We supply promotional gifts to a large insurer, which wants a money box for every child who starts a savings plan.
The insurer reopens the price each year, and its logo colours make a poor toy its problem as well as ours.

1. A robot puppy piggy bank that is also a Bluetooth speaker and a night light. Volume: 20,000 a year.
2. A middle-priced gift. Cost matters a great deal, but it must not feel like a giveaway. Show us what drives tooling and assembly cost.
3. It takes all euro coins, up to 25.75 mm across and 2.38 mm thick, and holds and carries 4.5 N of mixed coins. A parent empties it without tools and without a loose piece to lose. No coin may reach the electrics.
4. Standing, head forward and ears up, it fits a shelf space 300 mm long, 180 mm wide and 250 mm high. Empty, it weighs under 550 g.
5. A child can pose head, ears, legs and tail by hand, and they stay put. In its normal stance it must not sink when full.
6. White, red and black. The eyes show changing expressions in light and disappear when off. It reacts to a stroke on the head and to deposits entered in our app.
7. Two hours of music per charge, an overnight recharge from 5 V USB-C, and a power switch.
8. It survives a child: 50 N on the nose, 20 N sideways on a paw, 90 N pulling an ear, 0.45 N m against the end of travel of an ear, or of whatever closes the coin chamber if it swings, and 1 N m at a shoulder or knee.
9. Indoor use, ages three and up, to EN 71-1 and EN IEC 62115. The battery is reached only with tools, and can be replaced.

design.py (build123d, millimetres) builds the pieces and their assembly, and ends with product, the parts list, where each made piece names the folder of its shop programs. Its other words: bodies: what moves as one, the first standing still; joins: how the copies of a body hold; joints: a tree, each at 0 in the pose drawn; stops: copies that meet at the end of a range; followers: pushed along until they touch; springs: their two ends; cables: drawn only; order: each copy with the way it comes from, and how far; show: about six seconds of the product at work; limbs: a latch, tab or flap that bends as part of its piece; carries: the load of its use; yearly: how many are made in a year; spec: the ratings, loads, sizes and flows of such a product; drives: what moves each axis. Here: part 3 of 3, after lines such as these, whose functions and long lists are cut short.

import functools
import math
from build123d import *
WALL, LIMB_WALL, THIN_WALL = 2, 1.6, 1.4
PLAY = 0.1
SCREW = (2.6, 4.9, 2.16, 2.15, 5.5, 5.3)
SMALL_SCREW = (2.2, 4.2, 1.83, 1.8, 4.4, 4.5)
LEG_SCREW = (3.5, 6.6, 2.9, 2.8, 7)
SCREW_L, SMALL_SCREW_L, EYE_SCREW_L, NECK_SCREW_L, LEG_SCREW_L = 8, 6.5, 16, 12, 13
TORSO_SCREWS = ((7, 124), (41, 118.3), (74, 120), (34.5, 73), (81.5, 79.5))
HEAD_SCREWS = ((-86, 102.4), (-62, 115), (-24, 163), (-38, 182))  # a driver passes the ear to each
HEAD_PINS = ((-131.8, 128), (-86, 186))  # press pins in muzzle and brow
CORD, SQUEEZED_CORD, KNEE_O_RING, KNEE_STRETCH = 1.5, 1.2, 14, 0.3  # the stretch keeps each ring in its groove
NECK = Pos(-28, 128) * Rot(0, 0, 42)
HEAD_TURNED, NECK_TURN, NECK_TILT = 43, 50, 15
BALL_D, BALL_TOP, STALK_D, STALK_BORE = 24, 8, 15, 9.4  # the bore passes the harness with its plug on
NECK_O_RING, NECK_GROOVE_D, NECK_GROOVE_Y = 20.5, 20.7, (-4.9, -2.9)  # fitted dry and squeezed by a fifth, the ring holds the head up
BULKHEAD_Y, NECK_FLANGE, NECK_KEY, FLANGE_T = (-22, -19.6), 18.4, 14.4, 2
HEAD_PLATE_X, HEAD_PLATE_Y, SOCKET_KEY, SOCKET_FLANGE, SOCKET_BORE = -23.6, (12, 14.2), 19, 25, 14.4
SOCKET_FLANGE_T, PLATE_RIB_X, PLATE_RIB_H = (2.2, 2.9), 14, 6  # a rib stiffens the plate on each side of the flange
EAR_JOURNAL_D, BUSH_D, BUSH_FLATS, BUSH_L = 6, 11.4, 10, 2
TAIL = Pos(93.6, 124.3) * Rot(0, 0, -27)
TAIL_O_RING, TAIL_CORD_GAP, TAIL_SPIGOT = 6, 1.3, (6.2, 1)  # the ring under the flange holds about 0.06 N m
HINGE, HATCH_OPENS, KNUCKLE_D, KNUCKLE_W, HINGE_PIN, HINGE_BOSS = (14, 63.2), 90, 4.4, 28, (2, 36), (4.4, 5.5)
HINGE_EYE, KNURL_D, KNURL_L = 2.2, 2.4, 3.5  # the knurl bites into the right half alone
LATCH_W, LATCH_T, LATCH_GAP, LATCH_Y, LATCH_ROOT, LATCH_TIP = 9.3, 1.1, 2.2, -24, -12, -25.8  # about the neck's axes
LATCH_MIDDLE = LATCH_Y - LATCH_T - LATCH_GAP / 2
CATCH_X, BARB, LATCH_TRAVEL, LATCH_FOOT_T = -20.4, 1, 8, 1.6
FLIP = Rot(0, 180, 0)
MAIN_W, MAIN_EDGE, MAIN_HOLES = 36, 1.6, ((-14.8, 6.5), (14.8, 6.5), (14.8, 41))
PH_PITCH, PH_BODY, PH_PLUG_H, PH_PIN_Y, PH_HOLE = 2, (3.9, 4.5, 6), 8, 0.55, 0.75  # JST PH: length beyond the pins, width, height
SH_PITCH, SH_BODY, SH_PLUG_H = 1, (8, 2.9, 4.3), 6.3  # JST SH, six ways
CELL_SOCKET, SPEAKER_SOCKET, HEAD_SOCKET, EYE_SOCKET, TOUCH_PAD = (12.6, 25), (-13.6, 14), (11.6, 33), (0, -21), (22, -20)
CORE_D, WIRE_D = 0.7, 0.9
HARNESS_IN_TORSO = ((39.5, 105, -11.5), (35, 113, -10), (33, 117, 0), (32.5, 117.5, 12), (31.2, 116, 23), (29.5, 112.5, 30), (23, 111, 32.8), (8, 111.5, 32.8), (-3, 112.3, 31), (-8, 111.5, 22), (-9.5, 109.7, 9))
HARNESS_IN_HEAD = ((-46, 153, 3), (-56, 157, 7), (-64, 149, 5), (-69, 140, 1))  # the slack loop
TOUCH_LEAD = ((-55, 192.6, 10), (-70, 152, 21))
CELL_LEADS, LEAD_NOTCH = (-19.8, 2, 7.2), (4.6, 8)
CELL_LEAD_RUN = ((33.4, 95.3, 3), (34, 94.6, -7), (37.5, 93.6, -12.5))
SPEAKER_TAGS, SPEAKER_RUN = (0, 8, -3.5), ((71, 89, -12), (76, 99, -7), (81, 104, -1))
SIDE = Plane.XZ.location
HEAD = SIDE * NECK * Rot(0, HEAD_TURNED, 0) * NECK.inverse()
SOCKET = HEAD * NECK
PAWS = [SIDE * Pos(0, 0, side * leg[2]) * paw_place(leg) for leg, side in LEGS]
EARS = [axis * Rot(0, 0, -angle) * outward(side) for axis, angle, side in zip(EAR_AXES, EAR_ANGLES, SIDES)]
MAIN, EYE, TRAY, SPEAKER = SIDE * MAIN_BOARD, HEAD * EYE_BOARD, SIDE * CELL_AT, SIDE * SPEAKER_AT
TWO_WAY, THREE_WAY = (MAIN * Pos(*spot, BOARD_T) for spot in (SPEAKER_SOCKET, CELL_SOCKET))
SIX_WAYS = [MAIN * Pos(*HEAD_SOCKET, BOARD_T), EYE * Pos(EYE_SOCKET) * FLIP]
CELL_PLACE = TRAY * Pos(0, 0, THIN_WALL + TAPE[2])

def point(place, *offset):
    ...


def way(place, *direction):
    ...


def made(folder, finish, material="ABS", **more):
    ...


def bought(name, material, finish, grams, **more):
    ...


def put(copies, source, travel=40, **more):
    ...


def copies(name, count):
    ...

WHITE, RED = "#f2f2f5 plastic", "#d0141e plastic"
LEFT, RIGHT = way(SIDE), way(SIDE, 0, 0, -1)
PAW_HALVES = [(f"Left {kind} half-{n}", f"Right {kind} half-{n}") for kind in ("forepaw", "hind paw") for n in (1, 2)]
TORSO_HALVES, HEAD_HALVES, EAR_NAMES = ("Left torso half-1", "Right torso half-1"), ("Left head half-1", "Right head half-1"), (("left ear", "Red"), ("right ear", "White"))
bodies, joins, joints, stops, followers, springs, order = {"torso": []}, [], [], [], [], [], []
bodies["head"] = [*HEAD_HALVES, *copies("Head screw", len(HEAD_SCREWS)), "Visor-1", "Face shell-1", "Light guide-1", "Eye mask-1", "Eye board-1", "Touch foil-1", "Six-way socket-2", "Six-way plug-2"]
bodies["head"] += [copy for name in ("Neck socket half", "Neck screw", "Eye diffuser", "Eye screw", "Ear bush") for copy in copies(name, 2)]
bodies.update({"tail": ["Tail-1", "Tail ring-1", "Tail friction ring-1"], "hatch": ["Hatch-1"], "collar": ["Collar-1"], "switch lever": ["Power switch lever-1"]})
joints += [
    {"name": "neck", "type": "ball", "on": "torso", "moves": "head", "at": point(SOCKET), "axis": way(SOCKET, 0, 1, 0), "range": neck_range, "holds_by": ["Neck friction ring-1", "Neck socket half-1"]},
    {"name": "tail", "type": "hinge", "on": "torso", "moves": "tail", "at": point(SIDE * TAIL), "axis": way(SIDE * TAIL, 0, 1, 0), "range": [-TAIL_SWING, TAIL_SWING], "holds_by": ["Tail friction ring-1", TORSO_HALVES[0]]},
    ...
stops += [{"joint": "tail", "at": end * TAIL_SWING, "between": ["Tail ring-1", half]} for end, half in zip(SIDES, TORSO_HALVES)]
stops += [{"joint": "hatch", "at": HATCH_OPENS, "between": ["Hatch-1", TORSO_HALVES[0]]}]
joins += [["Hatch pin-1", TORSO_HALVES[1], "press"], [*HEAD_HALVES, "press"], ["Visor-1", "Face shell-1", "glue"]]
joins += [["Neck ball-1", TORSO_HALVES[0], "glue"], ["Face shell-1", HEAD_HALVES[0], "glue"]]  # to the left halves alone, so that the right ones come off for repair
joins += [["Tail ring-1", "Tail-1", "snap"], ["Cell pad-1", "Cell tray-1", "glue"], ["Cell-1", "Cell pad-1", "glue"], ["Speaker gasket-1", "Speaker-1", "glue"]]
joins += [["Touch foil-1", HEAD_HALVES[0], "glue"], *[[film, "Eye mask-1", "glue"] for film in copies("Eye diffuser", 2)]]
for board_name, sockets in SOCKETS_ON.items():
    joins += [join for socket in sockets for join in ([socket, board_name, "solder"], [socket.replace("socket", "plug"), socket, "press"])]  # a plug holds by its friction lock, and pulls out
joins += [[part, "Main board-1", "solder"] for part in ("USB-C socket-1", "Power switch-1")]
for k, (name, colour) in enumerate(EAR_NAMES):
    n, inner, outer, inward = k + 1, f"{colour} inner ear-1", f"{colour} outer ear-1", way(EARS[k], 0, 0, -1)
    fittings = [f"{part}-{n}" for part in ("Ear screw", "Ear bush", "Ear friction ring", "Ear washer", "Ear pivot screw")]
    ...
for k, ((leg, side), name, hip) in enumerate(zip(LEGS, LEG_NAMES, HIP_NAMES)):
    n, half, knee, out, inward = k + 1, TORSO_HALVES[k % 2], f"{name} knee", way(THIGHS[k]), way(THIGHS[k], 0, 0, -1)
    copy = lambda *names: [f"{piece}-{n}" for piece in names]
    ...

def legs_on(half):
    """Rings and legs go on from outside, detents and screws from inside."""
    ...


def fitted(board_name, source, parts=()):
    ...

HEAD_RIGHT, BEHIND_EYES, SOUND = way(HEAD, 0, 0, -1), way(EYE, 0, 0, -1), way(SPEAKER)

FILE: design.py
order += [
    {"group": "main unit", "steps": fitted("Main board-1", RIGHT, ["USB-C socket-1", ["Power switch-1", "Power switch lever-1"]])},
    {"group": "eye unit", "steps": fitted("Eye board-1", BEHIND_EYES)},
    {"group": "speaker unit", "steps": [{"put": ["Speaker holder-1"]}, put("Speaker-1", SOUND), put("Speaker gasket-1", SOUND)]},
    {"group": "cell unit", "steps": [{"put": ["Cell tray-1"]}, *[put(part, RIGHT) for part in ("Cell pad-1", "Cell-1")]]},
    {"group": "tail unit", "steps": [{"put": ["Tail-1"]}, {"put": ["Tail ring-1"], "along": "Tail-1"}, put("Tail friction ring-1", way(SIDE * TAIL, 0, -1, 0))]},
    {"group": "mask unit", "steps": [{"put": ["Eye mask-1"]}, put(copies("Eye diffuser", 2), way(EYE))]},
    {"group": "face", "steps": [{"put": ["Visor-1"]}, *[put(part, BEHIND_EYES, 100) for part in ("Face shell-1", "Light guide-1", "@mask unit", "@eye unit", copies("Eye screw", 2), "Six-way plug-2")]]},
    {"group": "right side", "steps": [{"put": [TORSO_HALVES[1]]}, *legs_on(1)]},
    {"group": "neck", "steps": [{"put": ["Neck ball-1"]}, {"put": ["Neck friction ring-1"], "in_place": "threaded"}]},  # the ring is rolled over the ball into its groove
    {
        "group": "head",
        "steps": [
            {"put": [HEAD_HALVES[0]]},
            *[put(part, HEAD_RIGHT, 90) for part in ("Touch foil-1", "Neck socket half-1")],
            put("@neck", HEAD_RIGHT, 90, turn={"at": point(SOCKET), "axis": way(SOCKET, 0, 1, 0), "angle": HEAD_TURNED}),
            # The harness hangs from the face; its other plug is dropped through the neck's bore before the head is closed.
            *[put(part, HEAD_RIGHT, 90) for part in ("Neck socket half-2", copies("Neck screw", 2), "@face", HEAD_HALVES[1], copies("Head screw", len(HEAD_SCREWS)))],
            *[put(f"@{name}", way(ear)) for (name, _), ear in zip(EAR_NAMES, EARS)],
        ],
    },
    {"put": [TORSO_HALVES[0]]},
    *legs_on(0),
    *[put(part, RIGHT, 80) for part in ("@cell unit", "Cell cover-1", copies("Cell cover screw", 2), "@speaker unit", copies("Speaker screw", 2), "@main unit", copies("Main board screw", len(MAIN_HOLES)))],
    # The harness is laid under the liner, and every plug is made in the open left half; no wire crosses to the right one.
    *[put(part, RIGHT, 120) for part in ("@head", "Coin liner-1", ["Two-way plug-1", "Three-way plug-1", "Six-way plug-1"], "@tail unit", "@right side", copies("Torso screw", len(TORSO_SCREWS)))],
    put("Hatch-1", way(SIDE * NECK, -1, 0, 0), 25),
    put("Hatch pin-1", RIGHT, 60),
    {"put": ["Collar-1"], "in_place": "threaded"},  # the closed elastic band is stretched over the head
]


def cable(d, finish, *stations):
    """Each station is (body, place), or (body, place, direction); between its neighbours otherwise."""
    spots = [Vector(point(station[1])) for station in stations]
    heading = lambda k: [round(v, 3) for v in (spots[k + 1] - spots[k - 1]).normalized()]
    return {"d": d, "finish": finish, "through": [[station[0], point(station[1]), station[2] if len(station) > 2 else heading(k)] for k, station in enumerate(stations)]}


def bundle(colours, d, pitch, start, end, *between):
    """Wires that leave a plug side by side, and run together through stations (body, place) to another."""
    spots = [place.position for _, place in (start, *between, end)]
    frames, across, radius = [], Vector(way(start[1], 1, 0, 0)), 0.55 * d / math.sin(math.pi / len(colours))
    for (body, place), before, after in zip(between, spots, spots[2:]):
        heading = (after - before).normalized()
        across -= heading * across.dot(heading)
        frames.append((body, Plane(place.position, x_dir=across, z_dir=heading).location))
    wires = []
    for k, colour in enumerate(colours):
        pin, lay = Pos(pitch * (k - (len(colours) - 1) / 2), 0), Rot(0, 0, 360 * k / len(colours)) * Pos(-radius, 0)
        run = [(body, frame * lay, way(frame)) for body, frame in frames]
        wires.append(cable(d, f"{colour} plastic", (start[0], start[1] * pin, way(start[1])), *run, (end[0], end[1] * pin, way(end[1], 0, 0, -1))))
    return wires


def leads(colours, start, end, run):
    """Wires that stay in the torso."""
    return bundle(colours, WIRE_D, PH_PITCH, ("torso", start), ("torso", end), *[("torso", SIDE * Pos(spot)) for spot in run])


PH_TOP, SH_TOP = Pos(0, 0, PH_PLUG_H), Pos(0, 0, SH_PLUG_H)
harness = bundle(
    ("red", "black", "blue", "green", "white", "yellow"),
    CORE_D,
    SH_PITCH,
    ("torso", SIX_WAYS[0] * SH_TOP),
    ("head", SIX_WAYS[1] * SH_TOP),
    *[("torso", SIDE * Pos(spot)) for spot in HARNESS_IN_TORSO],
    *[("torso", SIDE * NECK * Pos(0, y)) for y in (BULKHEAD_Y[0] - FLANGE_T, BULKHEAD_Y[1], -BALL_D / 2 + 2)],
    *[("head", SOCKET * Pos(0, y)) for y in (BALL_TOP, HEAD_PLATE_Y[1] + SOCKET_FLANGE_T[1])],
    *[("head", HEAD * Pos(spot)) for spot in HARNESS_IN_HEAD],
)
touch_lead = cable(WIRE_D, "yellow plastic", ("head", HEAD * Pos(TOUCH_LEAD[0]), way(HEAD, 0, -1, 0)), ("head", HEAD * Pos(TOUCH_LEAD[1])), ("head", EYE * Pos(TOUCH_PAD), way(EYE)))
cell_leads = leads(("red", "yellow", "black"), CELL_PLACE * Pos(CELL_LEADS) * Rot(0, 0, 90), THREE_WAY * PH_TOP, CELL_LEAD_RUN)
speaker_leads = leads(("red", "black"), TWO_WAY * PH_TOP, SPEAKER * Pos(SPEAKER_TAGS) * FLIP, SPEAKER_RUN)

JST = "JST {} connector, {}-way, {}"
SCREW_NAME, SMALL_SCREW_NAME = f"TAPPING {SCREW[0]}x{SCREW_L}", f"TAPPING {SMALL_SCREW[0]}x{SMALL_SCREW_L}"
SWITCH_NAME = "slide switch SPDT, 8.6 x 4.4, 2 mm travel, lever 4, right angle"

product = {
    "name": "Robot puppy money box with Bluetooth speaker and night light",
    "yearly": 20000,
    "pieces": {
        "Left torso half": made("left_torso", WHITE),
        "Right torso half": made("right_torso", WHITE),
        "Hatch": made("hatch", RED),
        "Coin liner": made("liner", "light grey plastic"),
        "Tail": made("tail", WHITE, "TPU"),
        "Tail ring": made("tail_ring", RED),
        "Collar": made("collar", RED, "TPE"),
        "Neck ball": made("neck", WHITE),
        "Neck socket half": made("socket_half", "white plastic", "acetal (POM)"),
        "Left head half": made("left_head", WHITE),
        "Right head half": made("right_head", WHITE),
        "Visor": made("visor", "#08080a clear", "PC"),
        "Face shell": made("face_shell", "#08080a plastic"),

        "Light guide": made("light_guide", "#1070ff plastic", "PC"),
        "Eye diffuser": made("diffuser", "white plastic", "PET"),
        "Eye mask": made("eye_mask", "white plastic"),
        "Red outer ear": made("outer_ear", RED),
        "Red inner ear": made("inner_ear", RED),
        "White outer ear": made("outer_ear", WHITE),
        "White inner ear": made("inner_ear", WHITE),
        "Ear bush": made("ear_bush", WHITE),
        "Shoulder ring": made("shoulder_ring", RED),
        "Detent disc": made("detent_disc", "white plastic", "acetal (POM)"),
        "Outer thigh": made("outer_thigh", WHITE),
        "Inner thigh": made("inner_thigh", WHITE),
        **{f"{half} {kind} shin": made(f"{half} {kind} shin".lower().replace(" ", "_"), WHITE) for kind in ("left", "right") for half in ("Outer", "Inner")},
        "Knee ring": made("knee_ring", RED),
        "Knee cap": made("knee_cap", WHITE),
        "Left forepaw half": made("left_forepaw_half", WHITE),
        "Right forepaw half": made("right_forepaw_half", WHITE),
        "Left hind paw half": made("left_hind_paw_half", WHITE),
        "Right hind paw half": made("right_hind_paw_half", WHITE),
        "Sole": made("sole", "light grey plastic", "TPE"),
        "Main board": made("main_board", "green", "FR4"),
        "Eye board": made("eye_board", "green", "FR4"),
        "Cell tray": made("cell_tray", "light grey plastic"),
        "Cell cover": made("cell_cover", "light grey plastic"),
        "Cell pad": made("cell_pad", "dark grey", "foam"),
        "Speaker gasket": made("speaker_gasket", "dark grey", "foam"),
        "Speaker holder": made("speaker_holder", "light grey plastic"),
        "Cell": bought("rechargeable lithium polymer pouch cell 803040, 3.7 V, 1 Ah, with protection board and 10k thermistor, three leads", "cell in aluminium foil", "aluminium", 20),
        "Speaker": bought("loudspeaker 32 x 5.5, 4 ohm, 2 W", "steel", "zinc steel", 9),
        "Touch foil": bought("self-adhesive copper foil, 0.1 thick", "copper", "copper", 0.3, flexible=True),
        "USB-C socket": bought("USB Type-C receptacle, 6-pin, GCT USB4125", "stainless steel", "stainless steel", 0.6),
        "Power switch": bought(SWITCH_NAME, "zinc steel", "zinc steel", 0.37),
        "Power switch lever": bought(SWITCH_NAME, "pom", "black plastic", 0.04),
        **{f"{ways}-way {part}": bought(JST.format(series, n, kind), "PA66", "#e8e2cf plastic", 0.2) for ways, n, series in (("Two", 2, "PH"), ("Three", 3, "PH"), ("Six", 6, "SH")) for part, kind in (("socket", "board header"), ("plug", "crimp housing"))},
        "Wave spring": bought("crest-to-crest wave spring 9 x 11.6 x 4.1, four turns of 0.25, 26 N/mm", "spring steel", "bright steel", 0.33, flexible=True),
        "Leg washer": bought("penny washer M4, 15 x 1.5, 200 HV", "zinc steel", "zinc steel", 1.9),
        "Ear washer": bought("large washer ISO7093 M3, 9 x 0.8", "zinc steel", "zinc steel", 0.35),
        "Knee friction ring": {"bought": f"ORING {KNEE_O_RING}x{CORD}"},
        "Ear friction ring": {"bought": f"ORING {EAR_JOURNAL_D}x{CORD}"},  # with silicone grease, so that it can't turn the washer and its screw
        "Neck friction ring": {"bought": f"ORING {NECK_O_RING}x{CORD}"},  # nitrile, 70 Shore A, fitted dry: no grease on ring, ball or socket
        "Tail friction ring": {"bought": f"ORING {TAIL_O_RING}x{CORD}"},  # with silicone grease
        "Hatch pin": bought(f"knurled hinge pin {HINGE_PIN[0]} x {HINGE_PIN[1]}, straight knurl {KNURL_D} at one end", "zinc steel", "zinc steel", 0.9),
        "Leg screw": {"bought": f"TAPPING {LEG_SCREW[0]}x{LEG_SCREW_L}"},
        "Neck screw": {"bought": f"TAPPING {SCREW[0]}x{NECK_SCREW_L}"},
        "Eye screw": {"bought": f"TAPPING {SMALL_SCREW[0]}x{EYE_SCREW_L}"},
        **{f"{name} screw": {"bought": SCREW_NAME} for name in ("Torso", "Head", "Cell cover", "Ear pivot", "Knee")},
        **{f"{name} screw": {"bought": SMALL_SCREW_NAME} for name in ("Main board", "Speaker", "Ear", "Ankle")},
    },
    "bodies": bodies,
    "joins": joins,
    "joints": joints,
    "stops": stops,
    "followers": followers,
    "springs": springs,
    "drives": [],  # every axis is set by hand
    # The whole hairpin bends, not its upper leg alone
    "limbs": [{"name": "latch", "of": "Hatch-1", "box": [[LATCH_TIP - 1, LATCH_MIDDLE, -LATCH_W / 2 - PLAY], [LATCH_ROOT, LATCH_Y + 2, LATCH_W / 2 + PLAY]], "at": point(SIDE * NECK, LATCH_ROOT, LATCH_Y - LATCH_T / 2), "axis": LEFT, "range": [0, LATCH_TRAVEL]}],
    # Rails: USB-C, 5 V, 1 A, feeds the charger (0.28 A, with timer) and, through a diode, the system rail. Without USB a P-FET puts the cell, 3.7 V, 1 A at most, on that rail,
    # so the charger only ever sees the cell. The system rail feeds the amplifier, the LEDs and the 3.3 V, 1 A regulator, which the power switch enables. There is no motor, so no stop circuit.
    # Cell: three wires; its thermistor stops the charge outside 0 to 50 C, its own board cuts off on voltage and on a short, and a 1.1 A resettable fuse lies in its plus.
    # The module reads the charger's state and the cell's voltage, and shows them in the eyes.
    # Speaker: 16-bit I2S amplifier, two wires. Eye and night-light LEDs: constant-current driver on the eye board. Touch foil: touch chip on the eye board, one wire.
    # The six-wire neck harness carries the system rail, ground, 3.3 V, I2C data and clock, and touch.
    "cables": [*harness, touch_lead, *cell_leads, *speaker_leads],
    "order": order,
    "show": [
        {"light": True, "seconds": 0.4},
        {"move": {"neck.turn": -HEAD_TURNED, "tail": 28, "left ear": 140, "right ear": 160}, "seconds": 1},
        {"move": {"left shoulder": -30, "left fore knee": 24, "right hip": -15, "right hind knee": 15, "tail": -28, "neck.turn": -75}, "seconds": 0.9},
        {"move": {"left shoulder": 0, "left fore knee": 0, "right hip": 0, "right hind knee": 0, "tail": 28, "neck.turn": -HEAD_TURNED}, "seconds": 0.5},
        {"move": {"right shoulder": -30, "right fore knee": 24, "left hip": -15, "left hind knee": 15, "tail": -28, "neck.tilt": 10}, "seconds": 0.9},
        {"move": {"right shoulder": 0, "right fore knee": 0, "left hip": 0, "left hind knee": 0, "tail": 0, "neck.tilt": 0, "neck.lean": 10, "latch": LATCH_TRAVEL}, "seconds": 0.7},
        {"move": {"hatch": 80, "neck.lean": 0, "left ear": 0, "right ear": 0}, "seconds": 0.8},
        {"move": {"hatch": 0, "neck.turn": 0}, "seconds": 0.8},
        {"move": {"latch": 0}, "seconds": 0.2},
    ],
    "carries": [{"on": ["Coin liner-1"], "newtons": 4.5}],  # a full chamber of coins, shaken down
    "spec": {
        "grams": 460,
        "volts": 3.7,
        "loads": [  # a child's hand: spreading a leg, pressing the nose, twisting against the stops and pulling at an ear
            {"on": PAW_HALVES[0][1], "newtons": 20, "way": LEFT, "at": point(PAWS[0], 0, 5, -18)},
            {"on": HEAD_HALVES[0], "newtons": 50, "way": way(HEAD, 1, 0, 0), "at": point(HEAD, HEAD_PINS[0][0] - 2 * WALL, HEAD_PINS[0][1], 2)},
            *[{"joint": name, "newton_metres": 0.45} for name in ("hatch", "left ear")],
            *[{"joint": name, "newton_metres": 1} for name in ("left shoulder", "left fore knee")],
            {"on": "Red outer ear-1", "newtons": 90, "way": way(EARS[0]), "at": point(EARS[0], 0, 0, 6)},
        ],
    },
}
